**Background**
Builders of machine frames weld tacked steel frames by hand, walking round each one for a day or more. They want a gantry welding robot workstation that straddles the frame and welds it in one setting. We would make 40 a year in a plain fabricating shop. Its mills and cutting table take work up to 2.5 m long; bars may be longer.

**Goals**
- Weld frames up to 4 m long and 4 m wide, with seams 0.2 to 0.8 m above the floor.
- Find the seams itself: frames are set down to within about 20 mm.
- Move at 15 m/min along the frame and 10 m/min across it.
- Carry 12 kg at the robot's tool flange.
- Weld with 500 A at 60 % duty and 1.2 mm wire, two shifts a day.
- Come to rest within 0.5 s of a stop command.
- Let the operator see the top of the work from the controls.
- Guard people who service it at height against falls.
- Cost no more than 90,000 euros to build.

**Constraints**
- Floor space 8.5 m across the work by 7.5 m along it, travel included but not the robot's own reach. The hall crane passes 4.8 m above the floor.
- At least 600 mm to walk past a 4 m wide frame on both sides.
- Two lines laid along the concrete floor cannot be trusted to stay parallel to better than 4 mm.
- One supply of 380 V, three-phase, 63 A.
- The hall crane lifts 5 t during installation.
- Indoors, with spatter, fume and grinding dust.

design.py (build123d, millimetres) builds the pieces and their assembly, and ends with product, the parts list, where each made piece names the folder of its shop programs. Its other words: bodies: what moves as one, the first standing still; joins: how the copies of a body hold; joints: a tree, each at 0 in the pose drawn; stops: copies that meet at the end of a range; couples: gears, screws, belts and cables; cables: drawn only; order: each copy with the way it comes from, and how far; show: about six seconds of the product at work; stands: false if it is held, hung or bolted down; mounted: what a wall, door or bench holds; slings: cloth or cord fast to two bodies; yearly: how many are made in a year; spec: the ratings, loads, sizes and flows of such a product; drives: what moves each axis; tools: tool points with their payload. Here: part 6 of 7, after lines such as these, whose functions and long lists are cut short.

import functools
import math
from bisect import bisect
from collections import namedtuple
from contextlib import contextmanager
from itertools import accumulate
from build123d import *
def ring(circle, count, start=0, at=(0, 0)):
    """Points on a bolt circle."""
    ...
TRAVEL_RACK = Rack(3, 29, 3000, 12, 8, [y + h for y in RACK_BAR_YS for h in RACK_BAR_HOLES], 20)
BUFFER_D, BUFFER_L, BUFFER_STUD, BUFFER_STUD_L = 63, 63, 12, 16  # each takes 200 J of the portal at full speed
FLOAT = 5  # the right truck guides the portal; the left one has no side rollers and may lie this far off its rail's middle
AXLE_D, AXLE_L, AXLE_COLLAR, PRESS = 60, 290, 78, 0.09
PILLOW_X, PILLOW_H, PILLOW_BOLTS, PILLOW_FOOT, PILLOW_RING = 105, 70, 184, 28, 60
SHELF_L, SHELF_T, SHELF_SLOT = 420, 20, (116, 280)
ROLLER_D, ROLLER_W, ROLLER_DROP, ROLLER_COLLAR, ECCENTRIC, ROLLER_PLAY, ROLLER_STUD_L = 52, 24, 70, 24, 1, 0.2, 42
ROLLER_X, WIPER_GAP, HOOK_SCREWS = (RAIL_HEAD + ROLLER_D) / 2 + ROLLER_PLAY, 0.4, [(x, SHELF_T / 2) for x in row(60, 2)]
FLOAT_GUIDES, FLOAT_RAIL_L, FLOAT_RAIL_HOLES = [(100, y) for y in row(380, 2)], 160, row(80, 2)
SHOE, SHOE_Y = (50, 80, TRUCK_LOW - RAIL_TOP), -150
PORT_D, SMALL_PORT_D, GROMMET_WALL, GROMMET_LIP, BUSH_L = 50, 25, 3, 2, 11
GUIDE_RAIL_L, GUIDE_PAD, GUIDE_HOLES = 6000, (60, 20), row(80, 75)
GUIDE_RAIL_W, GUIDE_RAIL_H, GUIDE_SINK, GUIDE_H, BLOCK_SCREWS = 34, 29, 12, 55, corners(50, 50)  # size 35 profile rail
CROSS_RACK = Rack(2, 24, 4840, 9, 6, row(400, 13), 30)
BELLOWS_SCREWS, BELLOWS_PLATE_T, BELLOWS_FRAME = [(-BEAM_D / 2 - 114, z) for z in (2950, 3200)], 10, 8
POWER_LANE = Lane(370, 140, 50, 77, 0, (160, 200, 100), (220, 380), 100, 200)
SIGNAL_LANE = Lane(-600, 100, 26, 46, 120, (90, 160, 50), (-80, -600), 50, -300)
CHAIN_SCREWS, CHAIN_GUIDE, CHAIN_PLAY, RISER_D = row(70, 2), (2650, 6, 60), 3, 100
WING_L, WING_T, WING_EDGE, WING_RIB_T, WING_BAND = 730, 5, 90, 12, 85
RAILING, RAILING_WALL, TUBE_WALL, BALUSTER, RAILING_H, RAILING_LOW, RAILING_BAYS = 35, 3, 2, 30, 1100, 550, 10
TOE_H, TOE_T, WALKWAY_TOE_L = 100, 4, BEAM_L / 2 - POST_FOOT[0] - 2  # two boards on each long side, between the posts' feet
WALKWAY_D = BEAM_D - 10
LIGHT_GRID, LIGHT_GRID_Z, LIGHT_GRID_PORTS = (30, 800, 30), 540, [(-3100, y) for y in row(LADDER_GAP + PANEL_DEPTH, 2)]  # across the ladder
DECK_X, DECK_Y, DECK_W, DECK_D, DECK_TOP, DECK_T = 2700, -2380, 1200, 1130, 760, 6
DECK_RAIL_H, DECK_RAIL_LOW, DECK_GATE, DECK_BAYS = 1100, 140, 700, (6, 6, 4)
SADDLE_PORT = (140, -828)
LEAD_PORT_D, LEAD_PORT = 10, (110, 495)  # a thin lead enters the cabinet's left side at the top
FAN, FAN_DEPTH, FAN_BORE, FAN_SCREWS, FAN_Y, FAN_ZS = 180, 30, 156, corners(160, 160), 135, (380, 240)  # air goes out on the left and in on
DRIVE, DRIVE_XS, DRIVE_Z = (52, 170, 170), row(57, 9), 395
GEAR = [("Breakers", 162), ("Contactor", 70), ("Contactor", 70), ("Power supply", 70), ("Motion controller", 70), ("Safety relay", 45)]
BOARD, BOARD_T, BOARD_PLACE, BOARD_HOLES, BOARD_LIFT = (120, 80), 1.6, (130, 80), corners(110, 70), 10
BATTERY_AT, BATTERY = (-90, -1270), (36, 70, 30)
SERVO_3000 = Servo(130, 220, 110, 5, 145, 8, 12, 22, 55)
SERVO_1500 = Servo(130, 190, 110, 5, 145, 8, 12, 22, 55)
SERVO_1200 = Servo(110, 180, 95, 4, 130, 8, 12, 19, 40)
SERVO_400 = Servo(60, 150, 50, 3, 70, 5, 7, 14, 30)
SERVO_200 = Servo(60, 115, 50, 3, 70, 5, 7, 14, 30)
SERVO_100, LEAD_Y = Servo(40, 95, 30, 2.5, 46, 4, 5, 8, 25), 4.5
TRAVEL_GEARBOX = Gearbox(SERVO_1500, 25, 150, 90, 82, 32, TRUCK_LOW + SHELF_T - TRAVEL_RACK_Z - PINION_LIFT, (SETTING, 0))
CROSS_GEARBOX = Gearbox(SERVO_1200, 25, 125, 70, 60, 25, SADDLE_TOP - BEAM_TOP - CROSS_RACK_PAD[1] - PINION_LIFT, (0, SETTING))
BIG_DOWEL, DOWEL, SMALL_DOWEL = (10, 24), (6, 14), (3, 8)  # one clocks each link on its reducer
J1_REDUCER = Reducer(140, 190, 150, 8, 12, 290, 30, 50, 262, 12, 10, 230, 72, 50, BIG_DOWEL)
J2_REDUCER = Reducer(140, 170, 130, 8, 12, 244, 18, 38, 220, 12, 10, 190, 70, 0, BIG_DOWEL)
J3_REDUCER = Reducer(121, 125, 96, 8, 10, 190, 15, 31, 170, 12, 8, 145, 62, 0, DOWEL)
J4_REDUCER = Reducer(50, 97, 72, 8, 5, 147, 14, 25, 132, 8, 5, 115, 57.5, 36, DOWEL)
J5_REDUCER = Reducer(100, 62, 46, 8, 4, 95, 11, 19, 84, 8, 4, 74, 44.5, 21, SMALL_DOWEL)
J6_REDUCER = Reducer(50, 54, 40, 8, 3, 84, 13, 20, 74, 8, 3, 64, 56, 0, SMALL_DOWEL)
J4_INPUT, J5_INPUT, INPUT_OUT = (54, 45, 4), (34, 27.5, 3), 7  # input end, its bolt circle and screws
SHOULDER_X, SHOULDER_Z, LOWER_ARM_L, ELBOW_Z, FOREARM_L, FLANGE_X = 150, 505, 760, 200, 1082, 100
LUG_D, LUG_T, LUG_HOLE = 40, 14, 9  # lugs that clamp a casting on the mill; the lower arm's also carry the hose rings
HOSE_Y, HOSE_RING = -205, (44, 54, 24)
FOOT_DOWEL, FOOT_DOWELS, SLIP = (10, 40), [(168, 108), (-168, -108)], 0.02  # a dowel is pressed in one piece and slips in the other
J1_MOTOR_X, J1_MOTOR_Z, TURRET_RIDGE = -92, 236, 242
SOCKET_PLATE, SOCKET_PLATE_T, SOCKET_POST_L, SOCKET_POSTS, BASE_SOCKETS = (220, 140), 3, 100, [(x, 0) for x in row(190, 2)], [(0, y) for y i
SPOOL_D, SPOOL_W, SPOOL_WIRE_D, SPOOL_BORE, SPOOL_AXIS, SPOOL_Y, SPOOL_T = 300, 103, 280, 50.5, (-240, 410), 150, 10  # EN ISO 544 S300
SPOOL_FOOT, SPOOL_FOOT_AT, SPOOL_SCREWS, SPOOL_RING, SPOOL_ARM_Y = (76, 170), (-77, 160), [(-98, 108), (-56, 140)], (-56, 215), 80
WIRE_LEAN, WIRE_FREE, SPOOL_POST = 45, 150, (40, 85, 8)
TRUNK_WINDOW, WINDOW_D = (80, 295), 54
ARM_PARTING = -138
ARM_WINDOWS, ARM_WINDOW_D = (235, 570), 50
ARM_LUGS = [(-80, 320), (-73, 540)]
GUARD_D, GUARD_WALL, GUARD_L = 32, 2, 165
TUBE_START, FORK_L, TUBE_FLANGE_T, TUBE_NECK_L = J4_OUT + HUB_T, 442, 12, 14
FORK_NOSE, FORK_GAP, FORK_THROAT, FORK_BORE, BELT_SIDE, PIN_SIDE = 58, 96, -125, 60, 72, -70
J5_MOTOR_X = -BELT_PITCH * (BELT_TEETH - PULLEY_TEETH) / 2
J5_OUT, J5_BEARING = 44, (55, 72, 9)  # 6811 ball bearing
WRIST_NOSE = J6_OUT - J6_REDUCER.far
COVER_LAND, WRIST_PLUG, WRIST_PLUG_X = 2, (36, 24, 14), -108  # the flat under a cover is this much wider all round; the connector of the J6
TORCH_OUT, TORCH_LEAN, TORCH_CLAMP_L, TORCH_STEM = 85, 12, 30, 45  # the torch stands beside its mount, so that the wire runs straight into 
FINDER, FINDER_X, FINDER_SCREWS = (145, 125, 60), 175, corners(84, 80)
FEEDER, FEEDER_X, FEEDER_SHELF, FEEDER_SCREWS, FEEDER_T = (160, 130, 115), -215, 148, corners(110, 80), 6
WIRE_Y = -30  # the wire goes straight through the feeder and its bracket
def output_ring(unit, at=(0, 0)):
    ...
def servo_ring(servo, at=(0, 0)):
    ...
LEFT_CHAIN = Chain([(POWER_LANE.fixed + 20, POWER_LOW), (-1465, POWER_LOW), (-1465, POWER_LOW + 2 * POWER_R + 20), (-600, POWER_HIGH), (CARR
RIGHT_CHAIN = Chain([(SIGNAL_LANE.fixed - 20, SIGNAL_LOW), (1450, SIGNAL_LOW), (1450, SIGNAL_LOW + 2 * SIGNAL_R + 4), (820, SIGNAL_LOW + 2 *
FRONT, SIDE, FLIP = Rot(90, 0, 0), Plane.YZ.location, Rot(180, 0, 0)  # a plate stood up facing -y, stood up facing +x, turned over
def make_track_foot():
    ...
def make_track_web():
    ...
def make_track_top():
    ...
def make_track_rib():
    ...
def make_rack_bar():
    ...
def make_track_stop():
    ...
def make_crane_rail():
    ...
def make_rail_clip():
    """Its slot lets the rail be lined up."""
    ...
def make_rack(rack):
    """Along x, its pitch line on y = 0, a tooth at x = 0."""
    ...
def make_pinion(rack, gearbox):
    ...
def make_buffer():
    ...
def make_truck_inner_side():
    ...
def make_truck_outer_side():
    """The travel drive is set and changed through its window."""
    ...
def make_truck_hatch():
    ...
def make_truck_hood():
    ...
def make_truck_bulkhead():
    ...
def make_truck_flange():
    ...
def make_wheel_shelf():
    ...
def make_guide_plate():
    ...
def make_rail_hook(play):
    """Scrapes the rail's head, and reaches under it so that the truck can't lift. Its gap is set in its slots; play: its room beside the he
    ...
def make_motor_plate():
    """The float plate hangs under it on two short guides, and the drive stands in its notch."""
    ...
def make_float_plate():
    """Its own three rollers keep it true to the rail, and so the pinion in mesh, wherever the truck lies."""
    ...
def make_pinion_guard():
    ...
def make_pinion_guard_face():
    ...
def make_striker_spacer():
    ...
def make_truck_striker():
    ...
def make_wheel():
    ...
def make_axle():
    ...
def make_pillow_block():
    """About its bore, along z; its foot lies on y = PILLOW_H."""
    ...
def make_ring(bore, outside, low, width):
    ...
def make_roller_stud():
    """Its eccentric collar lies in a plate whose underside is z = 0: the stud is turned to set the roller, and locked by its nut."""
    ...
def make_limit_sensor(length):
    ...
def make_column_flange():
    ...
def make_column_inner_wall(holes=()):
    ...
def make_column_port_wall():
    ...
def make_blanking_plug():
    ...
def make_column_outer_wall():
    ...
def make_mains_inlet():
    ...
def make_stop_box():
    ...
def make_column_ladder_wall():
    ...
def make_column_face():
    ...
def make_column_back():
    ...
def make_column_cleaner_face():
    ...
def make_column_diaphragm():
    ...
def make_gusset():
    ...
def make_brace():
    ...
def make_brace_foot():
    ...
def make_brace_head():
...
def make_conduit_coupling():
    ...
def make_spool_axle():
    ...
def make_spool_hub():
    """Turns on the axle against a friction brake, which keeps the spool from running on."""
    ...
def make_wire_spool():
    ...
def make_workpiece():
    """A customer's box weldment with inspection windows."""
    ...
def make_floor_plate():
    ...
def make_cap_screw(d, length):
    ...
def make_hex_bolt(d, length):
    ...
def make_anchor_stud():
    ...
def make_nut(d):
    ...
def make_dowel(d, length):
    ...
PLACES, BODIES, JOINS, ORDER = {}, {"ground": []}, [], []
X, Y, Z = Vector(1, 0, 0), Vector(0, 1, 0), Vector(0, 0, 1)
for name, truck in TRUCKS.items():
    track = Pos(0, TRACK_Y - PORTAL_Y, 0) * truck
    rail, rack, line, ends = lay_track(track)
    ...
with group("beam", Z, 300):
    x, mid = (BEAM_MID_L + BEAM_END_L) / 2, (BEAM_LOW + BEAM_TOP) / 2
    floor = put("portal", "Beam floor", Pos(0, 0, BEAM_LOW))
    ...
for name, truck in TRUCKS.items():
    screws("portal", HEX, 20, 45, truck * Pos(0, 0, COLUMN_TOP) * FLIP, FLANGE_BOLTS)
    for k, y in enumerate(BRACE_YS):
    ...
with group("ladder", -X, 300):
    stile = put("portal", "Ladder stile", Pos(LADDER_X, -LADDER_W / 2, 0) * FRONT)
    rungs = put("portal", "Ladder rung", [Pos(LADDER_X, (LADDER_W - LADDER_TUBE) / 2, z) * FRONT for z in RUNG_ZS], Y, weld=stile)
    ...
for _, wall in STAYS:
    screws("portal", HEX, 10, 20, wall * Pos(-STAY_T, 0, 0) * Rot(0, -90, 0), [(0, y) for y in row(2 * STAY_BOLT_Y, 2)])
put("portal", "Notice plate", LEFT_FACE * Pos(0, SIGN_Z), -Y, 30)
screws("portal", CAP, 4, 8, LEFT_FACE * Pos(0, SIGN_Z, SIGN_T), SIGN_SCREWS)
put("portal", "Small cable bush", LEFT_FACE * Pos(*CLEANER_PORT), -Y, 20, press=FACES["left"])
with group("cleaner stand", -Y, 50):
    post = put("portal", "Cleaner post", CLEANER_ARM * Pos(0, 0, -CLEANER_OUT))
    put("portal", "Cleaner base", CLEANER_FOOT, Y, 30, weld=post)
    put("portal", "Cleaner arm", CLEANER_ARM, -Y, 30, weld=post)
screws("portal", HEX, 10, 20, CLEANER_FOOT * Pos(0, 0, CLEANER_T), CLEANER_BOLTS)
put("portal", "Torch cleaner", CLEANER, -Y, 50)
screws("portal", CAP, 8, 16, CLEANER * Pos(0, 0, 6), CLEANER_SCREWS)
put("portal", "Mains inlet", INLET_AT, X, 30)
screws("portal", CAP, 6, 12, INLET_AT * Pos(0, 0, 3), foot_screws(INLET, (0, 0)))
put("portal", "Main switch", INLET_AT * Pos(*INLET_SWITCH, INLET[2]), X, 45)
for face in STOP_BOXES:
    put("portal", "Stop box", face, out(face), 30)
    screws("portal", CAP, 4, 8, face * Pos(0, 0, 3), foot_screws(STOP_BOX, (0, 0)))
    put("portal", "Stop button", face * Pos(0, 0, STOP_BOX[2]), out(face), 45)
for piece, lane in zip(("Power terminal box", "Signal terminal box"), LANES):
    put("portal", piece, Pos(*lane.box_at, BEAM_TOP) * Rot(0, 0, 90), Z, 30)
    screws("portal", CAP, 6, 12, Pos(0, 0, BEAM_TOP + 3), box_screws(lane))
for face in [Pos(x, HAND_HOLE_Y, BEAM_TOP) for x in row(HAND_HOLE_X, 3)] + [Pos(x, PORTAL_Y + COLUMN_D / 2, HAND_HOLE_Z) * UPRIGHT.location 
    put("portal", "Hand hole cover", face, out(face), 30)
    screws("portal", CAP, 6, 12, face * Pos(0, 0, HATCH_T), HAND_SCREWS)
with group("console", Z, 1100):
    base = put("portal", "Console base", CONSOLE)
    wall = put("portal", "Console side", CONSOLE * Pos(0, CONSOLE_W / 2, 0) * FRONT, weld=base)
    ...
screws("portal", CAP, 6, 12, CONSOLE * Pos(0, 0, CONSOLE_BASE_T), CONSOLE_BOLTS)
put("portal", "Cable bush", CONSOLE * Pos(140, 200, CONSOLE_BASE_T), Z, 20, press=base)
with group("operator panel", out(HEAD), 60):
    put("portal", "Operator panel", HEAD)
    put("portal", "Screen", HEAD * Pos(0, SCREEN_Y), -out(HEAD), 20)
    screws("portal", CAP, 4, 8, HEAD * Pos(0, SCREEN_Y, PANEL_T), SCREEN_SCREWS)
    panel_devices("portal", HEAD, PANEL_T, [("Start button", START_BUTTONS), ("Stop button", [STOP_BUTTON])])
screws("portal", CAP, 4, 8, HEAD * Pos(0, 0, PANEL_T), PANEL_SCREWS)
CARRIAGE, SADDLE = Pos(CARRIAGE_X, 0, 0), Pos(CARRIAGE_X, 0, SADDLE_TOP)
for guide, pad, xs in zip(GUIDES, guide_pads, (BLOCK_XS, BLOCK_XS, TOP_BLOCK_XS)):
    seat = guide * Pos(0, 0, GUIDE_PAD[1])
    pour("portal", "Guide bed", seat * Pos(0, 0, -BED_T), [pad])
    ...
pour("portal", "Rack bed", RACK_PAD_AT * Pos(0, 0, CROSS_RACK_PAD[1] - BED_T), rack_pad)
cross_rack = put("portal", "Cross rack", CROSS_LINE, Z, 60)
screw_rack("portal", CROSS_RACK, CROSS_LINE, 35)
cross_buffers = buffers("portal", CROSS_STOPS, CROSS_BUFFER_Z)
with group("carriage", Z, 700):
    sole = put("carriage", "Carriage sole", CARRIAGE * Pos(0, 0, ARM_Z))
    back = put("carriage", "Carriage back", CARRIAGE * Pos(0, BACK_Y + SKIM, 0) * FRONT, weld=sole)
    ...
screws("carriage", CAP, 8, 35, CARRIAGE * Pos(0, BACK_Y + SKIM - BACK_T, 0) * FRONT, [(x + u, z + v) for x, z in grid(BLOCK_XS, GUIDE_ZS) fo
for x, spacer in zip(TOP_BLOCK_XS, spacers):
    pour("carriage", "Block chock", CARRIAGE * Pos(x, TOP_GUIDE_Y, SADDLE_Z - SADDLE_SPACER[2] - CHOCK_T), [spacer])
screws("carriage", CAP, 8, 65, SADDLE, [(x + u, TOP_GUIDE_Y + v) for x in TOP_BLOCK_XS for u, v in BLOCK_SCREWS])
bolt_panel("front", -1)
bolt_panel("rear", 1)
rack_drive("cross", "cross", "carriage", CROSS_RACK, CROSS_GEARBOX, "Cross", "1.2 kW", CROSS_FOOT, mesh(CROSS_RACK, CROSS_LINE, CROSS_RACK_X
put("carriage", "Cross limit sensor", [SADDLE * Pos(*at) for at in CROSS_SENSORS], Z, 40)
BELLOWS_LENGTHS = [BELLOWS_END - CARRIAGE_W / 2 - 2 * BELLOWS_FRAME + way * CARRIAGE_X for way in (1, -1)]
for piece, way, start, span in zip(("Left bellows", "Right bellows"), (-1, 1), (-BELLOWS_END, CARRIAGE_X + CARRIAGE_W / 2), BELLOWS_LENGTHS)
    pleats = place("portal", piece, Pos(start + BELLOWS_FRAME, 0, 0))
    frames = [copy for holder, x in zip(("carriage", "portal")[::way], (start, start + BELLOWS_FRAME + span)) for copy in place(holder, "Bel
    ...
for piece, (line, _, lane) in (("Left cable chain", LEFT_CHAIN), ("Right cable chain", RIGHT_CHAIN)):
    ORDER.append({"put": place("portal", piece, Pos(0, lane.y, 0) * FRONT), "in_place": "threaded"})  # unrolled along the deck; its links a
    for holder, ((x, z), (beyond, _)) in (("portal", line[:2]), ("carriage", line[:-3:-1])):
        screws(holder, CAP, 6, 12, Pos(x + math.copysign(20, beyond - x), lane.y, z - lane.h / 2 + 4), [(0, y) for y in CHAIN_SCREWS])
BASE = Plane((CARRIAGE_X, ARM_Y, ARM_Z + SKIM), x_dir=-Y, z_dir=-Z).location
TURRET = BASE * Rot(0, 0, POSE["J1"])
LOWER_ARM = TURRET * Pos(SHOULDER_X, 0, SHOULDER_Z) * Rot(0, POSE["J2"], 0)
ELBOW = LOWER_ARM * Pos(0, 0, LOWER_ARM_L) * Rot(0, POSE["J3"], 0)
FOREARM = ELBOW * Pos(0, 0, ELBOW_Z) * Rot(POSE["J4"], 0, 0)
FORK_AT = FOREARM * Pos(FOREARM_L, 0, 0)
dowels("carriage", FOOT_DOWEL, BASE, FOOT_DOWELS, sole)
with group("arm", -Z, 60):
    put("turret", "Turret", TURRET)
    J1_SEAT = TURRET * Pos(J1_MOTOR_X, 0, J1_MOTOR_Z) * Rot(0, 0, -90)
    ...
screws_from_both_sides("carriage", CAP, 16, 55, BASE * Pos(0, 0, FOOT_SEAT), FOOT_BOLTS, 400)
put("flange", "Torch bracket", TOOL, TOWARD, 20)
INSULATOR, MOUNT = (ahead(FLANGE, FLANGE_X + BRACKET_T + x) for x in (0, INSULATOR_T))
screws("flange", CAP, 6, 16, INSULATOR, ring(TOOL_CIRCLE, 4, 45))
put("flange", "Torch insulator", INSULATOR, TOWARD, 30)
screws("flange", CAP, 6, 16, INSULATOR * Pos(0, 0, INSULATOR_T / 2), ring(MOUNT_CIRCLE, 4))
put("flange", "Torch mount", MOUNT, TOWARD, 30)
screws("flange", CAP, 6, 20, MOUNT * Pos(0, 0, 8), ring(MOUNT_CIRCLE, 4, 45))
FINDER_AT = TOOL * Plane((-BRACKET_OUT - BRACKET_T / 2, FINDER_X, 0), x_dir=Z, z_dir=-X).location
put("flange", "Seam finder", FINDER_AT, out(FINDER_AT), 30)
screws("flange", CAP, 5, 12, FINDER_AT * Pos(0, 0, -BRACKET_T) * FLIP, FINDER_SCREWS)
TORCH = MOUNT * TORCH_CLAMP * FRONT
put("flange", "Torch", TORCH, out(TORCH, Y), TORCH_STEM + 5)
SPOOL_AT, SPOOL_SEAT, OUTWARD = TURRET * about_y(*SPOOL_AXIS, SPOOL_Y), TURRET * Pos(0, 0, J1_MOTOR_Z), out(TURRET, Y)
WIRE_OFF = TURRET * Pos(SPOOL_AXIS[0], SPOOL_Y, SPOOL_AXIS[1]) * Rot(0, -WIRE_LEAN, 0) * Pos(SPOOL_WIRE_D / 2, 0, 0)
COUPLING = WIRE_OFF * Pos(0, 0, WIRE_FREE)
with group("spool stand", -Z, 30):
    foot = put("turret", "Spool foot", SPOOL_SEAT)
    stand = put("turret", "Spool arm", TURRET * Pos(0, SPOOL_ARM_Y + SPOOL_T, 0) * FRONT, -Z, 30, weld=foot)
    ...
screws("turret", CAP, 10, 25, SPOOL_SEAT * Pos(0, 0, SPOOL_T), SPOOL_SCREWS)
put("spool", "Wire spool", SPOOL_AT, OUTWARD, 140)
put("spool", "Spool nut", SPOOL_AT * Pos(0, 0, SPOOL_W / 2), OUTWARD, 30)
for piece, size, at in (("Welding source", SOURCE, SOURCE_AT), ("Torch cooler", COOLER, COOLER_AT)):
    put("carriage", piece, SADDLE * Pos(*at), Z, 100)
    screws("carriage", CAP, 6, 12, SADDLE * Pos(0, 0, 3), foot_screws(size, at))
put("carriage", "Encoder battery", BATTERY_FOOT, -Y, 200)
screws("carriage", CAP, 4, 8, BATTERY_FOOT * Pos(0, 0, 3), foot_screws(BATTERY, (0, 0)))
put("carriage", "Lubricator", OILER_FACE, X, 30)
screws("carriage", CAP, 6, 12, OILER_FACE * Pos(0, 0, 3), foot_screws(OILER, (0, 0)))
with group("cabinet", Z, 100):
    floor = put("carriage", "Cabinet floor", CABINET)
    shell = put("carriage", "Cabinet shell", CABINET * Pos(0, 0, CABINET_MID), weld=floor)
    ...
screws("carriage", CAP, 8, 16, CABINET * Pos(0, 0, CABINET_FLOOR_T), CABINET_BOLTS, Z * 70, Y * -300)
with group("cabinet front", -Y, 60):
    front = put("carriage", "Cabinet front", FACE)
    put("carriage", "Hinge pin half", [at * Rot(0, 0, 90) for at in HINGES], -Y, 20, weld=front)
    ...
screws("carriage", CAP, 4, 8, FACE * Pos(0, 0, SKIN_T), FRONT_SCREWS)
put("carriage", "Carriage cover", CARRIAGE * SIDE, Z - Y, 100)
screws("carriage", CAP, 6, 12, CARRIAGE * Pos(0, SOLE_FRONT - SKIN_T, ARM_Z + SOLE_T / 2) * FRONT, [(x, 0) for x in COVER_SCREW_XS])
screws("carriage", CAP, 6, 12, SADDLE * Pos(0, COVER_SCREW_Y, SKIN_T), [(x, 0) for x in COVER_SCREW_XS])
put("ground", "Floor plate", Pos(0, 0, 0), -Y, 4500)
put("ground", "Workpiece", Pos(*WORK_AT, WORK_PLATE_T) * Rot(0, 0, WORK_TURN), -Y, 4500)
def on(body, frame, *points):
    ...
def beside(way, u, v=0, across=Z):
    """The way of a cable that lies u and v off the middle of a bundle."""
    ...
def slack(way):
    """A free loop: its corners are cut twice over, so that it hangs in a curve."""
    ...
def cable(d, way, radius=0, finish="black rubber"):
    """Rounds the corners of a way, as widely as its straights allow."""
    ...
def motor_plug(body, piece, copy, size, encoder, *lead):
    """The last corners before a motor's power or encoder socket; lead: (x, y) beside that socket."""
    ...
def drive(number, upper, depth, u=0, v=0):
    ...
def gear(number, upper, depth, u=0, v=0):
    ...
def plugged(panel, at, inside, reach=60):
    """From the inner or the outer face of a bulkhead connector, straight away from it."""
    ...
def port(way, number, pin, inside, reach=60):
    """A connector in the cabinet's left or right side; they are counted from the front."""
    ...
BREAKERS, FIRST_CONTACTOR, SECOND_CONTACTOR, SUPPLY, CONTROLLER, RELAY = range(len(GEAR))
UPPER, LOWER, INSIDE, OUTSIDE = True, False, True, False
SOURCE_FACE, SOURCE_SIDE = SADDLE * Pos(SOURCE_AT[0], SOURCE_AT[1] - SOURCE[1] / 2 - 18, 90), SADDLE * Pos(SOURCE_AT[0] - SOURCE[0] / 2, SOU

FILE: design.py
# The arm's own harness: through J1, in a loop to the lower arm, inside it to the elbow, and through J4 and J5
TO_TURRET = on("carriage", BASE, (0, 0, 105), (0, 0, 150)) + on("turret", TURRET, (6, 0, 250), (TRUNK_WINDOW[0], 0, TRUNK_WINDOW[1]))
TO_ELBOW = (on("turret", TURRET, (TRUNK_WINDOW[0], -90, TRUNK_WINDOW[1]))
            + slack(on("turret", TURRET, (TRUNK_WINDOW[0], -150, TRUNK_WINDOW[1]), (TRUNK_WINDOW[0], -290, TRUNK_WINDOW[1]), (60, -365, 390)) + on("lower arm", LOWER_ARM, (0, -330, ARM_WINDOWS[0]), (0, -200, ARM_WINDOWS[0])))
            + on("lower arm", LOWER_ARM, (0, -150, ARM_WINDOWS[0]), (0, -128, ARM_WINDOWS[1]), (0, -245, ARM_WINDOWS[1]))
            + slack(on("lower arm", LOWER_ARM, (-60, -235, 660), (-130, -215, 800)) + on("elbow", ELBOW, (-190, -120, 50), (-160, -40, 40))) + on("elbow", ELBOW, (-160, 130, 40)))
TO_WRIST = on("elbow", ELBOW, (-112, 110, ELBOW_Z), (-112, 0, ELBOW_Z), (0, 0, ELBOW_Z)) + on("forearm", FORK_AT, (-FORK_L - 300, 0, 0), (-FORK_L + 60, 0, 0))
ARM_MOTORS = [("Servo 3 kW", 0, SERVO_3000, 11), ("Servo 3 kW", 1, SERVO_3000, 11), ("Servo 1.2 kW", 1, SERVO_1200, 8), ("Servo 400 W", 0, SERVO_400, 6), ("Servo 200 W", 0, SERVO_200, 6), ("Servo 100 W", 0, SERVO_100, 5)]
BUNDLE, THIN_BUNDLE = [(-6, 0), (6, 0), *ring(27, 11, 18)], [(0, 0), *ring(17, 8)]


def harness(k, signal, d, start, onward, radius=0):
    """From a unit to the cabinet's power or signal connector, and again from the socket in the foot through J1 and onward."""
    cable(d, start + port(-1, 3 - signal, BUNDLE[k], INSIDE)[::-1])
    cable(d, beside(plugged(SOCKETS, BASE_SOCKETS[signal], INSIDE, 22) + TO_TURRET, *BUNDLE[k], X) + onward, radius)


for number, (piece, copy, size, power) in enumerate(ARM_MOTORS):
    for encoder, d in enumerate((power, 5)):
        u = 8 * encoder - 4
        if number < 2:  # J1's leads leave the trunk by the harness's window, J2's by the other
            sense = 2 * number - 1
            way = on("turret", TURRET * Pos(TRUNK_WINDOW[0] + 2 * u, 0, TRUNK_WINDOW[1] + 14), (0, sense * 90, 0), (0, sense * 200, 0)) + motor_plug("turret", piece, copy, size, encoder, (50 + 15 * encoder, 0))
        else:
            way = beside(TO_ELBOW, *THIN_BUNDLE[number - 2 + 4 * encoder])
        if number in (2, 3):
            way += motor_plug("elbow", piece, copy, size, encoder, (70, 0))
        elif number == 4:
            way += beside(TO_WRIST, -4, u) + motor_plug("forearm", piece, copy, size, encoder, (50, 0))
        elif number == 5:  # to the wrist's connector, which the motor's flying leads reach through the trunnion
            way += beside(TO_WRIST, 4, u) + on("forearm", FORK_AT * Pos(0, 0, u), (J5_MOTOR_X - 70, -53, 0), (J5_MOTOR_X - 25, -53, 0), (J5_MOTOR_X + 15, PIN_SIDE - 7, 0), (WRIST_PLUG_X - WRIST_PLUG[0] / 2, PIN_SIDE - 7, 0))
            lead = on("wrist", PLACES[piece][copy] * Pos(size.frame / 2 + 3, LEAD_Y * (2 * encoder - 1)), *[(0, 0, z) for z in ((0.89 if encoder else 0.66) * size.length - 6, WRIST_NOSE - J6_REDUCER.length + J6_REDUCER.far)])
            cable(d, lead + on("forearm", FORK_AT * Pos(0, 0, u), (0, PIN_SIDE - 12, 0), (-45, PIN_SIDE - 12, 0), (-65, PIN_SIDE - 7, 0), (WRIST_PLUG_X + WRIST_PLUG[0] / 2, PIN_SIDE - 7, 0)))
        harness(number + 6 * encoder, encoder, d, drive(number, encoder, 130 - 14 * encoder, 0, -22), way)

# Welding: current, water and gas run in a sleeve. Its bight under the carriage serves J1, its loop at the shoulder J2; it slides in the hose rings.
(x0, z0), (x1, z1) = ARM_LUGS
FEEDER_PORTS = FEEDER_AT * Pos(0, 0, -FEEDER[2] / 2)
SLEEVE_RING = SPOOL_SEAT * Pos(*SPOOL_RING, SPOOL_T + ARM_PARTING - LUG_T / 2 - HOSE_Y)
FROM_SOURCE = (on("carriage", SOURCE_FACE, (-70, 0, 0), (-70, -130, 0)) + on("carriage", SADDLE, (960, -525, 60), (430, -525, 46), (40, -500, 20), (40, -680, 20), (*SADDLE_PORT, 150))
               + on("carriage", CARRIAGE, (*SADDLE_PORT, 3150), (SADDLE_PORT[0], *HOSE_PORT), (-305, *HOSE_PORT), (-285, -1065, 2630)))
ROUND_TURRET = (on("turret", TURRET, (95, 165, 500), (-75, 420, 475)) + on("turret", SLEEVE_RING, (0, 77, 0), (0, -25, 0))
                + on("turret", TURRET, (-8, 37, 372), (-8, -265, 372), (250, -265, 240), (275, -255, 585)))
TO_FEEDER = (on("lower arm", LOWER_ARM, *[(x0 + (x1 - x0) * k, HOSE_Y, z0 + (z1 - z0) * k) for k in (-0.15, 1.5)]) + on("elbow", ELBOW, (-255, -140, 5), (-450, -90, 115))
             + on("elbow", FEEDER_PORTS, (-200, -WIRE_Y, 0), (-FEEDER[0] / 2 - 14, -WIRE_Y, 0)))
cable(28, FROM_SOURCE + ROUND_TURRET + TO_FEEDER, 90)
# The wire: from the spool through one free sweep of conduit to the feeder, 260 degrees at a radius of 250, so that 5 N at the spool's brake are 10 N at the rolls
cable(1.2, on("turret", WIRE_OFF, (0, 0, 0), (0, 0, WIRE_FREE - SPOOL_POST[2])), finish="copper")
cable(10, on("turret", COUPLING, (0, 0, 40), (0, 0, 145)) + on("turret", TURRET, (-760, 560, 970)) + on("elbow", ELBOW, (-760, 410, 185)) + on("elbow", FEEDER_PORTS, (-345, WIRE_Y, 0), (-FEEDER[0] / 2 - 14, WIRE_Y, 0)), 250)
# The torch cable's loop serves J4 to J6. It bends less than the wire does on its spool, and the seam finder's cable is strapped to it.
TO_TORCH = on("elbow", FEEDER_PORTS, (FEEDER[0] / 2 + 14, WIRE_Y, 0), (250, WIRE_Y, 0)) + on("forearm", FOREARM, (350, 30, 80), (610, 70, 420), (1100, -290, -70)) + on("flange", TORCH, (0, -390, 0), (0, -TORCH_STEM, 0))
cable(20, TO_TORCH, 150)
TO_FINDER = on("elbow", ELBOW, (-112, 130, ELBOW_Z), (-50, 100, 300)) + beside(TO_TORCH, 13)[1:-1] + on("flange", FINDER_AT, (25, -130, FINDER[2] / 2), (25, -FINDER[1] / 2 - 16, FINDER[2] / 2))
harness(len(BUNDLE) - 1, 1, 5, gear(CONTROLLER, LOWER, 200, 0, 12), beside(TO_ELBOW, *THIN_BUNDLE[-1]) + TO_FINDER, 150)
cable(4, on("flange", FINDER_AT, (-25, -FINDER[1] / 2 - 16, FINDER[2] / 2), (-25, -110, FINDER[2] / 2), (-80, -130, 0)) + on("flange", MOUNT, (0, 75, 40), (0, 38, 40)))  # the collision switch


def copies(piece, shape):
    return [spot * shape for spot in PLACES[piece]]


if __name__ == "__main__":
    assembly = Compound(children=[
        *copies("Anchor stud", make_anchor_stud()),  # Anchor stud
        *copies("Track foot", make_track_foot()),  # Track foot
        *copies("Nut M20", make_nut(20)),  # Nut M20
        *copies("Track web", make_track_web()),  # Track web
        *copies("Track rib", make_track_rib()),  # Track rib
        *copies("Track top", make_track_top()),  # Track top
        *copies("Rack bar", make_rack_bar()),  # Rack bar
        *copies("Track stop", make_track_stop()),  # Track stop
        *copies("Crane rail", make_crane_rail()),  # Crane rail
        *copies("Rail clip", make_rail_clip()),  # Rail clip

        *copies("Travel rack", make_rack(TRAVEL_RACK)),  # Travel rack
        *copies("Buffer", make_buffer()),  # Buffer
        *copies("Truck inner side", make_truck_inner_side()),  # Truck inner side
        *copies("Truck hood", make_truck_hood()),  # Truck hood
        *copies("Truck bulkhead", make_truck_bulkhead()),  # Truck bulkhead
        *copies("Wheel shelf", make_wheel_shelf()),  # Wheel shelf
        *copies("Guide plate", make_guide_plate()),  # Guide plate
        *copies("Motor plate", make_motor_plate()),  # Motor plate
        *copies("Striker spacer", make_striker_spacer()),  # Striker spacer
        *copies("Float rail", make_guide_rail(FLOAT_RAIL_L, FLOAT_RAIL_HOLES)),  # Float rail
        *copies("Float block", make_guide_block()),  # Float block
        *copies("Float plate", make_float_plate()),  # Float plate
        *copies("Pinion guard", make_pinion_guard()),  # Pinion guard
        *copies("Pinion guard face", make_pinion_guard_face()),  # Pinion guard face
        *copies("Truck outer side", make_truck_outer_side()),  # Truck outer side
        *copies("Truck flange", make_truck_flange()),  # Truck flange
        *copies("Rail hook", make_rail_hook(WIPER_GAP)),  # Rail hook
        *copies("Wide rail hook", make_rail_hook(FLOAT)),  # Wide rail hook
        *copies("Axle", make_axle()),  # Axle
        *copies("Wheel", make_wheel()),  # Wheel
        *copies("Pillow block ring", make_ring(AXLE_D, 76, -PILLOW_RING / 2, PILLOW_RING)),  # Pillow block ring
        *copies("Pillow block", make_pillow_block()),  # Pillow block
        *copies("Side roller", make_ring(24.1, ROLLER_D, -ROLLER_DROP, ROLLER_W)),  # Side roller
        *copies("Side roller stud", make_roller_stud()),  # Side roller stud
        *copies("Travel limit sensor", make_limit_sensor(98)),  # Travel limit sensor
        *copies("Truck striker", make_truck_striker()),  # Truck striker
        *copies("Travel gearbox", make_gearbox(TRAVEL_GEARBOX)),  # Travel gearbox
        *copies("Travel gearbox shaft", make_gearbox_output(TRAVEL_GEARBOX)),  # Travel gearbox shaft
        *copies("Travel gearbox input", make_input_hub(TRAVEL_GEARBOX.servo, TRAVEL_GEARBOX.servo.shaft + 20, TRAVEL_GEARBOX.servo.out + 5)),  # Travel gearbox input
        *copies("Travel pinion", make_pinion(TRAVEL_RACK, TRAVEL_GEARBOX)),  # Travel pinion
        *copies("Servo 1.5 kW", make_servo(SERVO_1500)),  # Servo 1.5 kW
        *copies("Servo shaft 1.5 kW", make_servo_shaft(SERVO_1500)),  # Servo shaft 1.5 kW
        *copies("Truck hatch", make_truck_hatch()),  # Truck hatch
        *copies("Column flange", make_column_flange()),  # Column flange
        *copies("Column inner wall", make_column_inner_wall()),  # Column inner wall
        *copies("Column port wall", make_column_port_wall()),  # Column port wall
        *copies("Blanking plug", make_blanking_plug()),  # Blanking plug
        *copies("Column cleaner face", make_column_cleaner_face()),  # Column cleaner face
        *copies("Column face", make_column_face()),  # Column face
        *copies("Column back", make_column_back()),  # Column back
        *copies("Column diaphragm", make_column_diaphragm()),  # Column diaphragm
        *copies("Column ladder wall", make_column_ladder_wall()),  # Column ladder wall
        *copies("Gusset", make_gusset()),  # Gusset
        *copies("Deck bearer", make_deck_bearer()),  # Deck bearer
        *copies("Bearer cap", make_bearer_cap()),  # Bearer cap
        *copies("Deck joist", make_deck_joist()),  # Deck joist
        *copies("Deck edge", make_deck_edge()),  # Deck edge
        *copies("Deck plate", make_deck_plate()),  # Deck plate
        *copies("Deck post", make_deck_post()),  # Deck post
        *copies("Deck front rail", make_deck_front_rail()),  # Deck front rail
        *copies("Deck baluster", make_deck_baluster()),  # Deck baluster
        *copies("Deck side rail", make_deck_side_rail()),  # Deck side rail
        *copies("Deck back rail", make_deck_back_rail()),  # Deck back rail
        *copies("Stair stringer", make_stair_stringer()),  # Stair stringer
        *copies("Stair tread", make_stair_tread()),  # Stair tread
        *copies("Stair head", make_stair_head()),  # Stair head
        *copies("Earth shoe", eared_case(SHOE, 6)),  # Earth shoe
        *copies("Column outer wall", make_column_outer_wall()),  # Column outer wall
        *copies("Beam floor", make_beam_floor()),  # Beam floor
        *copies("Beam end floor", make_beam_end_floor()),  # Beam end floor
        *copies("Beam web", make_beam_web()),  # Beam web
        *copies("Beam diaphragm", make_beam_diaphragm()),  # Beam diaphragm
        *copies("Beam ladder end", make_beam_ladder_end()),  # Beam ladder end
        *copies("Beam end", make_beam_end()),  # Beam end
        *copies("Beam deck", make_beam_deck()),  # Beam deck
        *copies("Beam end deck", make_beam_end_deck()),  # Beam end deck
        *copies("Beam ladder deck", make_beam_ladder_deck()),  # Beam ladder deck
        *copies("Beam conduit", make_beam_conduit()),  # Beam conduit
        *copies("Chain guide", make_chain_guide()),  # Chain guide
        *copies("Hand hole cover", make_hand_hole_cover()),  # Hand hole cover
        *copies("Power terminal box", eared_case(POWER_LANE.box, 6, 6)),  # Power terminal box
        *copies("Signal terminal box", eared_case(SIGNAL_LANE.box, 6, 6)),  # Signal terminal box
        *copies("Beam pad", make_beam_pad()),  # Beam pad
        *copies("Guide pad", make_guide_pad()),  # Guide pad
        *copies("Guide bed", make_guide_bed()),  # Guide bed
        *copies("Rack bed", make_rack_bed()),  # Rack bed
        *copies("Block chock", make_block_chock()),  # Block chock
        *copies("Rack pad", make_rack_pad()),  # Rack pad
        *copies("Cross stop", make_cross_stop()),  # Cross stop
        *copies("Limit cam", make_limit_cam()),  # Limit cam
        *copies("Bellows plate", make_bellows_plate()),  # Bellows plate
        *copies("Wing bracket", make_wing_bracket()),  # Wing bracket
        *copies("Wing edge", make_wing_edge()),  # Wing edge
        *copies("Wing deck", make_wing_deck()),  # Wing deck
        *copies("Deck front toe board", make_toe_board(DECK_GATE - 2 * RAILING)),  # Deck front toe board
        *copies("Deck side toe board", make_toe_board(DECK_D - 2 * RAILING)),  # Deck side toe board
        *copies("Deck back toe board", make_toe_board(DECK_W - 2 * RAILING)),  # Deck back toe board
        *copies("Wing toe board", make_toe_board(WING_L - 10 - 2 * RAILING)),  # Wing toe board
        *copies("Wing end toe board", make_toe_board(WALKWAY_D - 2 * RAILING)),  # Wing end toe board
        *copies("Walkway toe board", make_toe_board(WALKWAY_TOE_L)),  # Walkway toe board
        *copies("Toe board end", make_toe_board_end()),  # Toe board end
        *copies("Gate toe board", make_gate_toe_board()),  # Gate toe board
        *copies("Riser bush", make_cable_bush(RISER_D)),  # Riser bush
        *copies("Brace", make_brace()),  # Brace
        *copies("Brace foot", make_brace_foot()),  # Brace foot
        *copies("Brace head", make_brace_head()),  # Brace head
        *copies("Ladder stile", make_ladder_stile()),  # Ladder stile
        *copies("Ladder rung", make_ladder_rung()),  # Ladder rung
        *copies("Ladder hand rail", make_ladder_hand_rail()),  # Ladder hand rail
        *copies("Ladder tie", make_ladder_tie()),  # Ladder tie
        *copies("Ladder low stay", make_ladder_low_stay()),  # Ladder low stay
        *copies("Ladder high stay", make_ladder_high_stay()),  # Ladder high stay
        *copies("Notice plate", make_notice_plate()),  # Notice plate
        *copies("Small cable bush", make_cable_bush(SMALL_PORT_D)),  # Small cable bush
        *copies("Cleaner post", make_cleaner_post()),  # Cleaner post
        *copies("Cleaner base", make_cleaner_base()),  # Cleaner base
        *copies("Cleaner arm", make_cleaner_arm()),  # Cleaner arm
        *copies("Torch cleaner", make_torch_cleaner()),  # Torch cleaner
        *copies("Mains inlet", make_mains_inlet()),  # Mains inlet
        *copies("Stop box", make_stop_box()),  # Stop box
        *copies("Console base", make_console_base()),  # Console base
        *copies("Console side", make_console_side()),  # Console side
        *copies("Console back", make_console_back()),  # Console back
        *copies("Console knee", make_console_knee()),  # Console knee
        *copies("Console desk", make_console_desk()),  # Console desk
        *copies("Console head", make_console_head()),  # Console head
        *copies("Console arch", make_console_arch()),  # Console arch
        *copies("Desk edge", make_desk_edge()),  # Desk edge
        *copies("Clinch nut", make_clinch_nut()),  # Clinch nut
        *copies("Console cover", make_console_cover()),  # Console cover
        *copies("Cable bush", make_cable_bush(PORT_D)),  # Cable bush
        *copies("Lead bush", make_cable_bush(LEAD_PORT_D)),  # Lead bush
        *copies("Operator panel", make_operator_panel()),  # Operator panel
        *copies("Screen", make_screen()),  # Screen
        *copies("Start button", make_push_button()),  # Start button
        *copies("Stop button", make_stop_button()),  # Stop button
        *copies("Device collar", make_device_collar()),  # Device collar
        *copies("Guide rail", make_guide_rail(GUIDE_RAIL_L, GUIDE_HOLES)),  # Guide rail
        *copies("Guide block", make_guide_block()),  # Guide block
        *copies("Cross rack", make_rack(CROSS_RACK)),  # Cross rack
        *copies("Carriage sole", make_carriage_sole()),  # Carriage sole
        *copies("Carriage back", make_carriage_back()),  # Carriage back
        *copies("Carriage left cheek", make_carriage_left_cheek()),  # Carriage left cheek
        *copies("Carriage right cheek", make_carriage_right_cheek()),  # Carriage right cheek
        *copies("Saddle", make_saddle()),  # Saddle
        *copies("Saddle kerb", make_saddle_kerb()),  # Saddle kerb
        *copies("Saddle rib", make_saddle_rib()),  # Saddle rib
        *copies("Saddle spacer", make_saddle_spacer()),  # Saddle spacer
        *copies("Chain bracket", make_chain_bracket()),  # Chain bracket
        *copies("Saddle striker", make_saddle_striker()),  # Saddle striker
        *copies("Saddle hoop", make_saddle_hoop()),  # Saddle hoop
        *copies("Chain post", make_chain_post()),  # Chain post
        *copies("Earth stud", make_earth_stud()),  # Earth stud
        *copies("Walkway post", make_walkway_post()),  # Walkway post
        *copies("Gate post", make_gate_post()),  # Gate post
        *copies("Post foot", make_post_foot()),  # Post foot
        *copies("Wing post", make_wing_post()),  # Wing post
        *copies("Light grid", eared_case(LIGHT_GRID, 4)),  # Light grid
        *copies("Walkway low rail", make_walkway_low_rail()),  # Walkway low rail
        *copies("Walkway baluster", make_walkway_baluster()),  # Walkway baluster
        *copies("Walkway top rail", make_walkway_top_rail()),  # Walkway top rail
        *copies("Gate low rail", make_gate_low_rail()),  # Gate low rail
        *copies("Gate top rail", make_gate_top_rail()),  # Gate top rail
        *copies("Wing low rail", make_wing_low_rail()),  # Wing low rail
        *copies("Wing baluster", make_wing_baluster()),  # Wing baluster
        *copies("Wing top rail", make_wing_top_rail()),  # Wing top rail
        *copies("Wing end rail", make_wing_end_rail()),  # Wing end rail
        *copies("Cross gearbox", make_gearbox(CROSS_GEARBOX)),  # Cross gearbox
        *copies("Cross gearbox shaft", make_gearbox_output(CROSS_GEARBOX)),  # Cross gearbox shaft
        *copies("Cross gearbox input", make_input_hub(CROSS_GEARBOX.servo, CROSS_GEARBOX.servo.shaft + 20, CROSS_GEARBOX.servo.out + 5)),  # Cross gearbox input
        *copies("Cross pinion", make_pinion(CROSS_RACK, CROSS_GEARBOX)),  # Cross pinion
        *copies("Servo 1.2 kW", make_servo(SERVO_1200)),  # Servo 1.2 kW
        *copies("Servo shaft 1.2 kW", make_servo_shaft(SERVO_1200)),  # Servo shaft 1.2 kW
        *copies("Cross limit sensor", make_limit_sensor(27)),  # Cross limit sensor
        *copies("Left bellows", make_bellows(BELLOWS_LENGTHS[0])),  # Left bellows
        *copies("Bellows frame", make_bellows_frame()),  # Bellows frame
        *copies("Right bellows", make_bellows(BELLOWS_LENGTHS[1])),  # Right bellows
        *copies("Left cable chain", make_cable_chain(*LEFT_CHAIN)),  # Left cable chain
        *copies("Right cable chain", make_cable_chain(*RIGHT_CHAIN)),  # Right cable chain
        *copies("Turret", make_turret()),  # Turret
        *copies("J1 reducer", make_reducer(J1_REDUCER, (J1_MOTOR_X, 32, 34))),  # J1 reducer
        *copies("J1 reducer input", make_input_hub(SERVO_3000, 31, 59)),  # J1 reducer input
        *copies("J1 reducer output", make_reducer_output(J1_REDUCER, J1_REDUCER.bore)),  # J1 reducer output
        *copies("Servo 3 kW", make_servo(SERVO_3000)),  # Servo 3 kW
        *copies("Servo shaft 3 kW", make_servo_shaft(SERVO_3000)),  # Servo shaft 3 kW
        *copies("Pedestal", make_pedestal()),  # Pedestal
        *copies("Turret stop", make_turret_stop()),  # Turret stop
        *copies("Stop pin", make_stop_pin()),  # Stop pin
        *copies("Grease plug", make_grease_plug()),  # Grease plug
        *copies("Socket post", make_pillar(6, 10, SOCKET_POST_L)),  # Socket post
        *copies("Socket plate", make_socket_plate()),  # Socket plate
        *copies("J2 reducer", make_reducer(J2_REDUCER, (0, 33, 42))),  # J2 reducer
        *copies("J2 reducer input", make_input_hub(SERVO_3000, 32, 111.7)),  # J2 reducer input
        *copies("J2 reducer output", make_reducer_output(J2_REDUCER)),  # J2 reducer output
        *copies("Lower arm", make_lower_arm()),  # Lower arm
        *copies("Hose ring", make_hose_ring()),  # Hose ring
        *copies("Elbow", make_elbow()),  # Elbow
        *copies("J3 reducer", make_reducer(J3_REDUCER, (0, 29, 28))),  # J3 reducer
        *copies("J3 reducer input", make_input_hub(SERVO_1200, 28, 120)),  # J3 reducer input
        *copies("J3 reducer output", make_reducer_output(J3_REDUCER)),  # J3 reducer output
        *copies("J4 reducer", make_reducer(J4_REDUCER, (0, J4_REDUCER.bore + 6, 60))),  # J4 reducer
        *copies("J4 reducer input", make_wave_generator(J4_REDUCER, J4_INPUT)),  # J4 reducer input
        *copies("J4 reducer output", make_reducer_output(J4_REDUCER, J4_REDUCER.bore + 6)),  # J4 reducer output
        *copies("Forearm wheel", make_forearm_wheel()),  # Forearm wheel
        *copies("Elbow plate", make_elbow_plate()),  # Elbow plate
        *copies("Cable guard", make_cable_guard()),  # Cable guard
        *copies("Shaft seal", make_shaft_seal()),  # Shaft seal
        *copies("Harness bush", make_cable_bush(GUARD_D - 2 * GUARD_WALL)),  # Harness bush
        *copies("Servo 400 W", make_servo(SERVO_400)),  # Servo 400 W
        *copies("Servo shaft 400 W", make_servo_shaft(SERVO_400)),  # Servo shaft 400 W
        *copies("Forearm pinion", make_forearm_pinion()),  # Forearm pinion
        *copies("Feeder bracket", make_feeder_bracket()),  # Feeder bracket
        *copies("Feeder bush", make_cable_bush(PORT_D, FEEDER_T)),  # Feeder bush
        *copies("Wire feeder", make_wire_feeder()),  # Wire feeder
        *copies("Forearm hub", make_forearm_hub()),  # Forearm hub
        *copies("Forearm", make_forearm()),  # Forearm
        *copies("Fork", make_fork()),  # Fork
        *copies("Wrist", make_wrist()),  # Wrist
        *copies("J5 reducer", make_reducer(J5_REDUCER, (0, J5_REDUCER.bore + 6, 50))),  # J5 reducer
        *copies("J5 reducer input", make_wave_generator(J5_REDUCER, J5_INPUT)),  # J5 reducer input
        *copies("J5 reducer output", make_reducer_output(J5_REDUCER, J5_REDUCER.bore + 6)),  # J5 reducer output
        *copies("Trunnion", make_trunnion()),  # Trunnion
        *copies("Wrist bearing outer ring", make_ring(62.6, J5_BEARING[1], 0, J5_BEARING[2])),  # Wrist bearing outer ring
        *copies("Wrist bearing inner ring", make_ring(J5_BEARING[0], 62.5, 0, J5_BEARING[2])),  # Wrist bearing inner ring
        *copies("Wrist pulley", make_pulley(True)),  # Wrist pulley
        *copies("Wrist motor plate", make_wrist_motor_plate()),  # Wrist motor plate
        *copies("Servo 200 W", make_servo(SERVO_200)),  # Servo 200 W
        *copies("Servo shaft 200 W", make_servo_shaft(SERVO_200)),  # Servo shaft 200 W
        *copies("Motor pulley", make_pulley(False)),  # Motor pulley
        *copies("Wrist belt", make_belt()),  # Wrist belt
        *copies("Wrist connector", eared_case(WRIST_PLUG, 4)),  # Wrist connector
        *copies("Belt cover", make_belt_cover()),  # Belt cover
        *copies("Cable cover", make_cable_cover()),  # Cable cover
        *copies("J6 reducer output", make_reducer_output(J6_REDUCER)),  # J6 reducer output
        *copies("J6 reducer input", make_input_hub(SERVO_100, 18, 45.7)),  # J6 reducer input
        *copies("J6 reducer", make_reducer(J6_REDUCER, (0, 19, 46), SERVO_100)),  # J6 reducer
        *copies("Servo 100 W", make_servo(SERVO_100)),  # Servo 100 W
        *copies("Servo shaft 100 W", make_servo_shaft(SERVO_100)),  # Servo shaft 100 W
        *copies("Tool flange", make_tool_flange()),  # Tool flange
        *copies("Dowel", make_dowel(*DOWEL)),  # Dowel
        *copies("Dowel 3x8", make_dowel(*SMALL_DOWEL)),  # Dowel 3x8
        *copies("Dowel 10x24", make_dowel(*BIG_DOWEL)),  # Dowel 10x24
        *copies("Dowel 10x40", make_dowel(*FOOT_DOWEL)),  # Dowel 10x40
        *copies("Torch bracket", make_torch_bracket()),  # Torch bracket
        *copies("Torch insulator", make_torch_insulator()),  # Torch insulator
        *copies("Torch mount", make_torch_mount()),  # Torch mount
        *copies("Seam finder", make_seam_finder()),  # Seam finder
        *copies("Torch", make_torch()),  # Torch
        *copies("Spool foot", make_spool_foot()),  # Spool foot
        *copies("Spool arm", make_spool_arm()),  # Spool arm
        *copies("Spool post", make_spool_post()),  # Spool post
        *copies("Conduit coupling", make_conduit_coupling()),  # Conduit coupling
        *copies("Spool axle", make_spool_axle()),  # Spool axle
        *copies("Spool hub", make_spool_hub()),  # Spool hub
        *copies("Wire spool", make_wire_spool()),  # Wire spool
        *copies("Spool nut", make_ring(50, 80, 0, 14)),  # Spool nut
        *copies("Welding source", make_welding_source()),  # Welding source
        *copies("Torch cooler", make_torch_cooler()),  # Torch cooler
        *copies("Encoder battery", eared_case(BATTERY, 4)),  # Encoder battery
        *copies("Lubricator", make_lubricator()),  # Lubricator
        *copies("Cabinet floor", make_cabinet_floor()),  # Cabinet floor
        *copies("Cabinet shell", make_cabinet_shell()),  # Cabinet shell
        *copies("Cabinet plate", make_cabinet_plate()),  # Cabinet plate
        *copies("Cabinet frame", make_cabinet_frame()),  # Cabinet frame
        *copies("Cabinet roof", make_cabinet_roof()),  # Cabinet roof
        *copies("Lifting eye", make_lifting_eye()),  # Lifting eye
        *copies("Nut M8", make_nut(8)),  # Nut M8
        *copies("Bulkhead connector", make_bulkhead_connector()),  # Bulkhead connector
        *copies("Connector nut", make_connector_nut()),  # Connector nut
        *copies("Cabinet front", make_cabinet_front()),  # Cabinet front
        *copies("Outlet filter", make_air_filter(20)),  # Outlet filter
        *copies("Filter fan", make_air_filter(FAN_DEPTH)),  # Filter fan
        *copies("Servo drive", make_control_unit(DRIVE)),  # Servo drive
        *copies("Breakers", make_control_unit(gear_size(dict(GEAR)["Breakers"]))),  # Breakers
        *copies("Contactor", make_control_unit(gear_size(dict(GEAR)["Contactor"]))),  # Contactor
        *copies("Power supply", make_control_unit(gear_size(dict(GEAR)["Power supply"]))),  # Power supply
        *copies("Motion controller", make_control_unit(gear_size(dict(GEAR)["Motion controller"]))),  # Motion controller
        *copies("Safety relay", make_control_unit(gear_size(dict(GEAR)["Safety relay"]))),  # Safety relay
        *copies("Board pillar", make_pillar(3, 5.5, BOARD_LIFT)),  # Board pillar
        *copies("Stop board", make_stop_board()),  # Stop board
        *copies("Cabinet door", make_cabinet_door()),  # Cabinet door
        *copies("Hinge pin half", make_hinge_half(-1)),  # Hinge pin half
        *copies("Hinge socket half", make_hinge_half(1)),  # Hinge socket half
        *copies("Door seal", make_door_seal()),  # Door seal
        *copies("Latch barrel", make_latch_barrel()),  # Latch barrel
        *copies("Latch cam", make_latch_cam()),  # Latch cam
        *copies("Main switch", make_main_switch()),  # Main switch
        *copies("Pilot lamp", make_pilot_lamp()),  # Pilot lamp
        *copies("Door handle", make_door_handle()),  # Door handle
        *copies("Carriage cover", make_carriage_cover()),  # Carriage cover
        *copies("Floor plate", make_floor_plate()),  # Floor plate
        *copies("Workpiece", make_workpiece()),  # Workpiece
        *copies("Cap screw M3x6", make_cap_screw(3, 6)),  # Cap screw M3x6
        *copies("Cap screw M3x12", make_cap_screw(3, 12)),  # Cap screw M3x12
        *copies("Cap screw M4x8", make_cap_screw(4, 8)),  # Cap screw M4x8
        *copies("Cap screw M4x12", make_cap_screw(4, 12)),  # Cap screw M4x12
        *copies("Cap screw M4x16", make_cap_screw(4, 16)),  # Cap screw M4x16
        *copies("Cap screw M4x20", make_cap_screw(4, 20)),  # Cap screw M4x20
        *copies("Cap screw M4x25", make_cap_screw(4, 25)),  # Cap screw M4x25
        *copies("Cap screw M5x12", make_cap_screw(5, 12)),  # Cap screw M5x12
        *copies("Cap screw M5x16", make_cap_screw(5, 16)),  # Cap screw M5x16
        *copies("Cap screw M5x20", make_cap_screw(5, 20)),  # Cap screw M5x20
        *copies("Cap screw M5x25", make_cap_screw(5, 25)),  # Cap screw M5x25
        *copies("Cap screw M6x12", make_cap_screw(6, 12)),  # Cap screw M6x12
        *copies("Cap screw M6x16", make_cap_screw(6, 16)),  # Cap screw M6x16
        *copies("Cap screw M6x20", make_cap_screw(6, 20)),  # Cap screw M6x20
        *copies("Cap screw M6x25", make_cap_screw(6, 25)),  # Cap screw M6x25
        *copies("Cap screw M6x35", make_cap_screw(6, 35)),  # Cap screw M6x35
        *copies("Cap screw M8x16", make_cap_screw(8, 16)),  # Cap screw M8x16
        *copies("Cap screw M8x20", make_cap_screw(8, 20)),  # Cap screw M8x20
        *copies("Cap screw M8x25", make_cap_screw(8, 25)),  # Cap screw M8x25
        *copies("Cap screw M8x30", make_cap_screw(8, 30)),  # Cap screw M8x30
        *copies("Cap screw M8x35", make_cap_screw(8, 35)),  # Cap screw M8x35
        *copies("Cap screw M8x65", make_cap_screw(8, 65)),  # Cap screw M8x65
        *copies("Cap screw M10x25", make_cap_screw(10, 25)),  # Cap screw M10x25
        *copies("Cap screw M10x35", make_cap_screw(10, 35)),  # Cap screw M10x35
        *copies("Cap screw M10x40", make_cap_screw(10, 40)),  # Cap screw M10x40
        *copies("Cap screw M10x50", make_cap_screw(10, 50)),  # Cap screw M10x50
        *copies("Cap screw M12x40", make_cap_screw(12, 40)),  # Cap screw M12x40
        *copies("Cap screw M12x45", make_cap_screw(12, 45)),  # Cap screw M12x45
        *copies("Cap screw M16x45", make_cap_screw(16, 45)),  # Cap screw M16x45
        *copies("Cap screw M16x55", make_cap_screw(16, 55)),  # Cap screw M16x55
        *copies("Cap screw M16x120", make_cap_screw(16, 120)),  # Cap screw M16x120
        *copies("Hexagon bolt M10x20", make_hex_bolt(10, 20)),  # Hexagon bolt M10x20
        *copies("Hexagon bolt M10x25", make_hex_bolt(10, 25)),  # Hexagon bolt M10x25
        *copies("Hexagon bolt M12x25", make_hex_bolt(12, 25)),  # Hexagon bolt M12x25
        *copies("Hexagon bolt M12x30", make_hex_bolt(12, 30)),  # Hexagon bolt M12x30
        *copies("Hexagon bolt M12x35", make_hex_bolt(12, 35)),  # Hexagon bolt M12x35
        *copies("Hexagon bolt M20x45", make_hex_bolt(20, 45)),  # Hexagon bolt M20x45
        *copies("Hexagon bolt M20x70", make_hex_bolt(20, 70)),  # Hexagon bolt M20x70
    ])

S235, DC01, BLUE, ORANGE, ARM_BLUE, BEIGE, GREY = "mild steel S235", "steel DC01", "#2f6db8 paint", "#e8900f paint", "#2a5fd0 paint", "#c9c6ae paint", "#85827a paint"


def made(material, finish, *names):
    return {name: {"folder": name.lower().replace(" ", "_"), "material": material, "finish": finish} for name in names}


def bought(name, finish, grams, threads=(), material="steel", **more):
    return {"bought": name, "material": material, "finish": finish, "grams": grams, **({"threads": list(threads)} if threads else {}), **more}


def threads(d, points, depth, on=Location(), male=False, pitch=None):
    """Threads that go down from the plane "on" of a bought piece."""
    pitch = pitch or {3: 0.5, 4: 0.7, 5: 0.8, 6: 1, 8: 1.25, 10: 1.5, 12: 1.75}[d]
    return [{"male": male, "d": d, "pitch": pitch, "from": list((on * Pos(x, y)).position), "to": list((on * Pos(x, y, -depth)).position)} for x, y in points]


def steel_grams(d, length):
    return round(7.85e-3 * math.pi / 4 * d * d * length)


def servo_pieces(size, servo, rating, grams):
    shaft = steel_grams(servo.shaft, servo.out + servo.length / 2)
    name = f"AC servo motor {rating} at 3000 rpm, {5000 if servo.frame > 100 else 6000} rpm at most, with 24 V spring brake and absolute encoder" + ", on flying leads" * (servo is SERVO_100)
    return {f"Servo {size}": bought(name, "black paint", grams - shaft, material="aluminium"), f"Servo shaft {size}": bought(name, "bright steel", shaft)}


def gearbox_pieces(kind, gearbox, grams):
    name, servo = f"planetary gearbox {gearbox.servo.frame}, {gearbox.ratio} to 1, with slotted foot flange", gearbox.servo
    return {f"{kind} gearbox": bought(name, "grey steel", round(0.85 * grams), threads(servo.screw, servo_ring(servo), 20, Pos(0, 0, gearbox.height))),
            f"{kind} gearbox shaft": bought(name, "bright steel", steel_grams(gearbox.shaft, gearbox.drop + gearbox.height - servo.out)), f"{kind} gearbox input": bought(name, "bright steel", round(0.05 * grams))}


def reducer_pieces(joint, unit, name, grams, case=(), end=None):
    end = threads(end[2], ring(end[1], 6), 6, Pos(0, 0, unit.length + INPUT_OUT)) if end else ()
    return {f"{joint} reducer": bought(name, "grey steel", grams[0], case), f"{joint} reducer output": bought(name, "bright steel", grams[1], threads(unit.out_screw, output_ring(unit), output_thread(unit), FLIP)),
            f"{joint} reducer input": bought(name, "bright steel", grams[2], end)}


BELLOWS = "pleated way cover 500 x 130, 5300 open, flame-resistant fabric, with end frames"
DEVICE_THREAD, FAN_THREADS = threads(22, [(0, 0)], 18, male=True, pitch=1), threads(4, FAN_SCREWS, 9, FLIP)
PILLOW, ROLLER, GUIDE, BEARING = "pillow block with spherical roller bearing, bore 60", "cam follower 52 with eccentric collar 24 and long stud M20", "profile rail 35, 6000 long, with two sealed carriages", "ball bearing 6811-2RS, 55 x 72 x 9"
SHORT_GUIDE, RESIN, SPOOL_HUB = "profile rail 35, 160 long, with a sealed carriage", "steel-filled epoxy levelling resin", "insulating spool hub 50 with friction brake and stud M20"
HINGE, QUARTER_TURN = "weld-on hinge 12 x 60 with a stop at 100 degrees", "keyed quarter-turn latch for a 22 mm hole, with detents and stops"

product = {
    "name": "Gantry welding robot workstation",
    "yearly": 40,
    "pieces": {
        **made(S235, "#24508c paint", "Track foot", "Track web", "Track top", "Track rib", "Rack bar", "Track stop"),
        **made(S235, BLUE, "Truck inner side", "Truck outer side", "Truck hatch", "Truck hood", "Truck bulkhead", "Truck flange", "Wheel shelf", "Guide plate", "Rail hook", "Wide rail hook", "Motor plate", "Float plate", "Striker spacer", "Truck striker",
               "Column flange", "Column inner wall", "Column port wall", "Column outer wall", "Column ladder wall", "Column face", "Column back", "Column cleaner face", "Column diaphragm", "Gusset", "Brace", "Brace foot", "Brace head",
               "Beam floor", "Beam end floor", "Beam deck", "Beam end deck", "Beam ladder deck", "Beam conduit", "Chain guide", "Hand hole cover", "Beam web", "Beam end", "Beam ladder end", "Beam diaphragm", "Beam pad", "Guide pad", "Rack pad", "Cross stop", "Limit cam", "Bellows plate",
               "Wing bracket", "Wing edge", "Wing deck", "Deck bearer", "Bearer cap", "Deck joist", "Deck edge", "Deck plate",
               "Carriage sole", "Carriage back", "Carriage left cheek", "Carriage right cheek", "Saddle", "Saddle kerb", "Saddle rib", "Saddle spacer", "Saddle striker", "Chain post", "Chain bracket"),
        **made(S235, ORANGE, "Walkway post", "Gate post", "Post foot", "Wing post", "Walkway top rail", "Walkway low rail", "Walkway baluster", "Gate top rail", "Gate low rail", "Wing top rail", "Wing low rail", "Wing end rail", "Wing baluster",
               "Walkway toe board", "Toe board end", "Gate toe board", "Wing toe board", "Wing end toe board", "Deck front toe board", "Deck side toe board", "Deck back toe board",
               "Ladder stile", "Ladder hand rail", "Ladder rung", "Ladder tie", "Ladder low stay", "Ladder high stay", "Deck post", "Deck side rail", "Deck back rail", "Deck front rail", "Deck baluster", "Stair stringer", "Stair tread", "Stair head", "Saddle hoop"),
        **made(S235, "#25272b paint", "Cleaner base", "Cleaner post", "Cleaner arm", "Operator panel", "Feeder bracket", "Spool foot", "Spool arm", "Spool post", "Turret stop"),
        **made(S235, BEIGE, "Console base", "Console head", "Desk edge"), **made(S235, GREY, "Cabinet floor", "Cabinet frame", "Cabinet plate"), **made(S235, "zinc steel", "Wrist motor plate", "Socket plate"),
        **made(DC01, BEIGE, "Console side", "Console knee", "Console desk", "Console back", "Console arch", "Console cover"),
        **made(DC01, GREY, "Cabinet shell", "Cabinet roof", "Cabinet front", "Cabinet door"),
        **made(DC01, BLUE, "Pinion guard", "Pinion guard face"), **made(DC01, "#eab020 paint", "Carriage cover"), **made(DC01, "white paint", "Notice plate"),
        **made("alloy steel 42CrMo4", "blackened steel", "Wheel", "Axle", "Forearm wheel", "Forearm pinion", "Trunnion", "Tool flange"),
        **made("ductile iron", ARM_BLUE, "Pedestal", "Turret", "Lower arm"),
        **made("aluminium A356", ARM_BLUE, "Elbow", "Forearm", "Fork", "Wrist"),
        **made("aluminium 6061-T6", ARM_BLUE, "Elbow plate", "Forearm hub"), **made("aluminium 6061-T6", "anodised aluminium", "Cable guard"),
        **made("aluminium 5052-H32", "anodised aluminium", "Torch bracket"),
        **made("PA12", ARM_BLUE, "Belt cover", "Cable cover"),
        **made("FR4", "green plastic", "Stop board"),
        "Crane rail": bought("rail P38, 38 kg/m, 5000 long, head machined", "#6b6864 steel", 190000),
        "Rail clip": bought("forged rail clip with a slot for M12", "blackened steel", 520),
        "Travel rack": bought("hardened gear rack, module 3, 29 x 29 x 3000", "blackened steel", 17500),
        "Travel pinion": bought("hardened spur gear, module 3, 20 teeth, bore 32 with keyway", "blackened steel", 590),
        "Cross rack": bought("hardened gear rack, module 2, 24 x 24, in lengths to 4840", "blackened steel", 19800),
        "Cross pinion": bought("hardened spur gear, module 2, 30 teeth, bore 25 with keyway", "blackened steel", 540),
        "Buffer": bought("cellular polyurethane crane buffer 63 x 63 with stud M12", "black rubber", 160, threads(BUFFER_STUD, [(0, 0)], BUFFER_STUD_L, male=True), "rubber"),
        "Earth shoe": bought("welding earth shoe 600 A, spring-loaded, in an insulated holder", "copper", 1100, material="copper"),
        "Pillow block": bought(PILLOW, "grey paint", 4600, material="cast iron"), "Pillow block ring": bought(PILLOW, "bright steel", 750),
        "Side roller stud": bought(ROLLER, "bright steel", 500, threads(20, [(0, 0)], ROLLER_STUD_L - SHELF_T + 1, Pos(0, 0, ROLLER_STUD_L), True, 2.5)), "Side roller": bought(ROLLER, "bright steel", 310),
        "Travel limit sensor": bought("inductive limit sensor M18 x 1, long barrel, 24 V", "nickel", 130, threads(18, [(0, 0)], 40, male=True, pitch=1), "brass"),
        "Cross limit sensor": bought("inductive limit sensor M18 x 1, short barrel, 24 V", "nickel", 60, threads(18, [(0, 0)], 27, male=True, pitch=1), "brass"),
        "Guide rail": bought(GUIDE, "ground steel", 37800), "Guide block": bought(GUIDE, "ground steel", 1450, threads(8, BLOCK_SCREWS, 12, Pos(0, 0, GUIDE_H))),
        "Float rail": bought(SHORT_GUIDE, "ground steel", 1000), "Float block": bought(SHORT_GUIDE, "ground steel", 1450, threads(8, BLOCK_SCREWS, 12, Pos(0, 0, GUIDE_H))),
        **{piece: bought(RESIN, "dark grey plastic", grams, material="resin") for piece, grams in (("Guide bed", 3400), ("Rack bed", 1150), ("Block chock", 26))},
        "Left bellows": bought(BELLOWS, "black fabric", 3200, material="fabric"), "Right bellows": bought(BELLOWS, "black fabric", 3600, material="fabric"),
        "Bellows frame": bought(BELLOWS, "black paint", 520, threads(6, BELLOWS_SCREWS, BELLOWS_FRAME, Pos(0, 0, BELLOWS_FRAME)), "aluminium"),

        "Left cable chain": bought("cable chain 39 x 124, radius 140, 2.9 m", "black plastic", 6000, material="PA6"), "Right cable chain": bought("cable chain 15 x 84, radius 45, 2.9 m", "black plastic", 3000, material="PA6"),
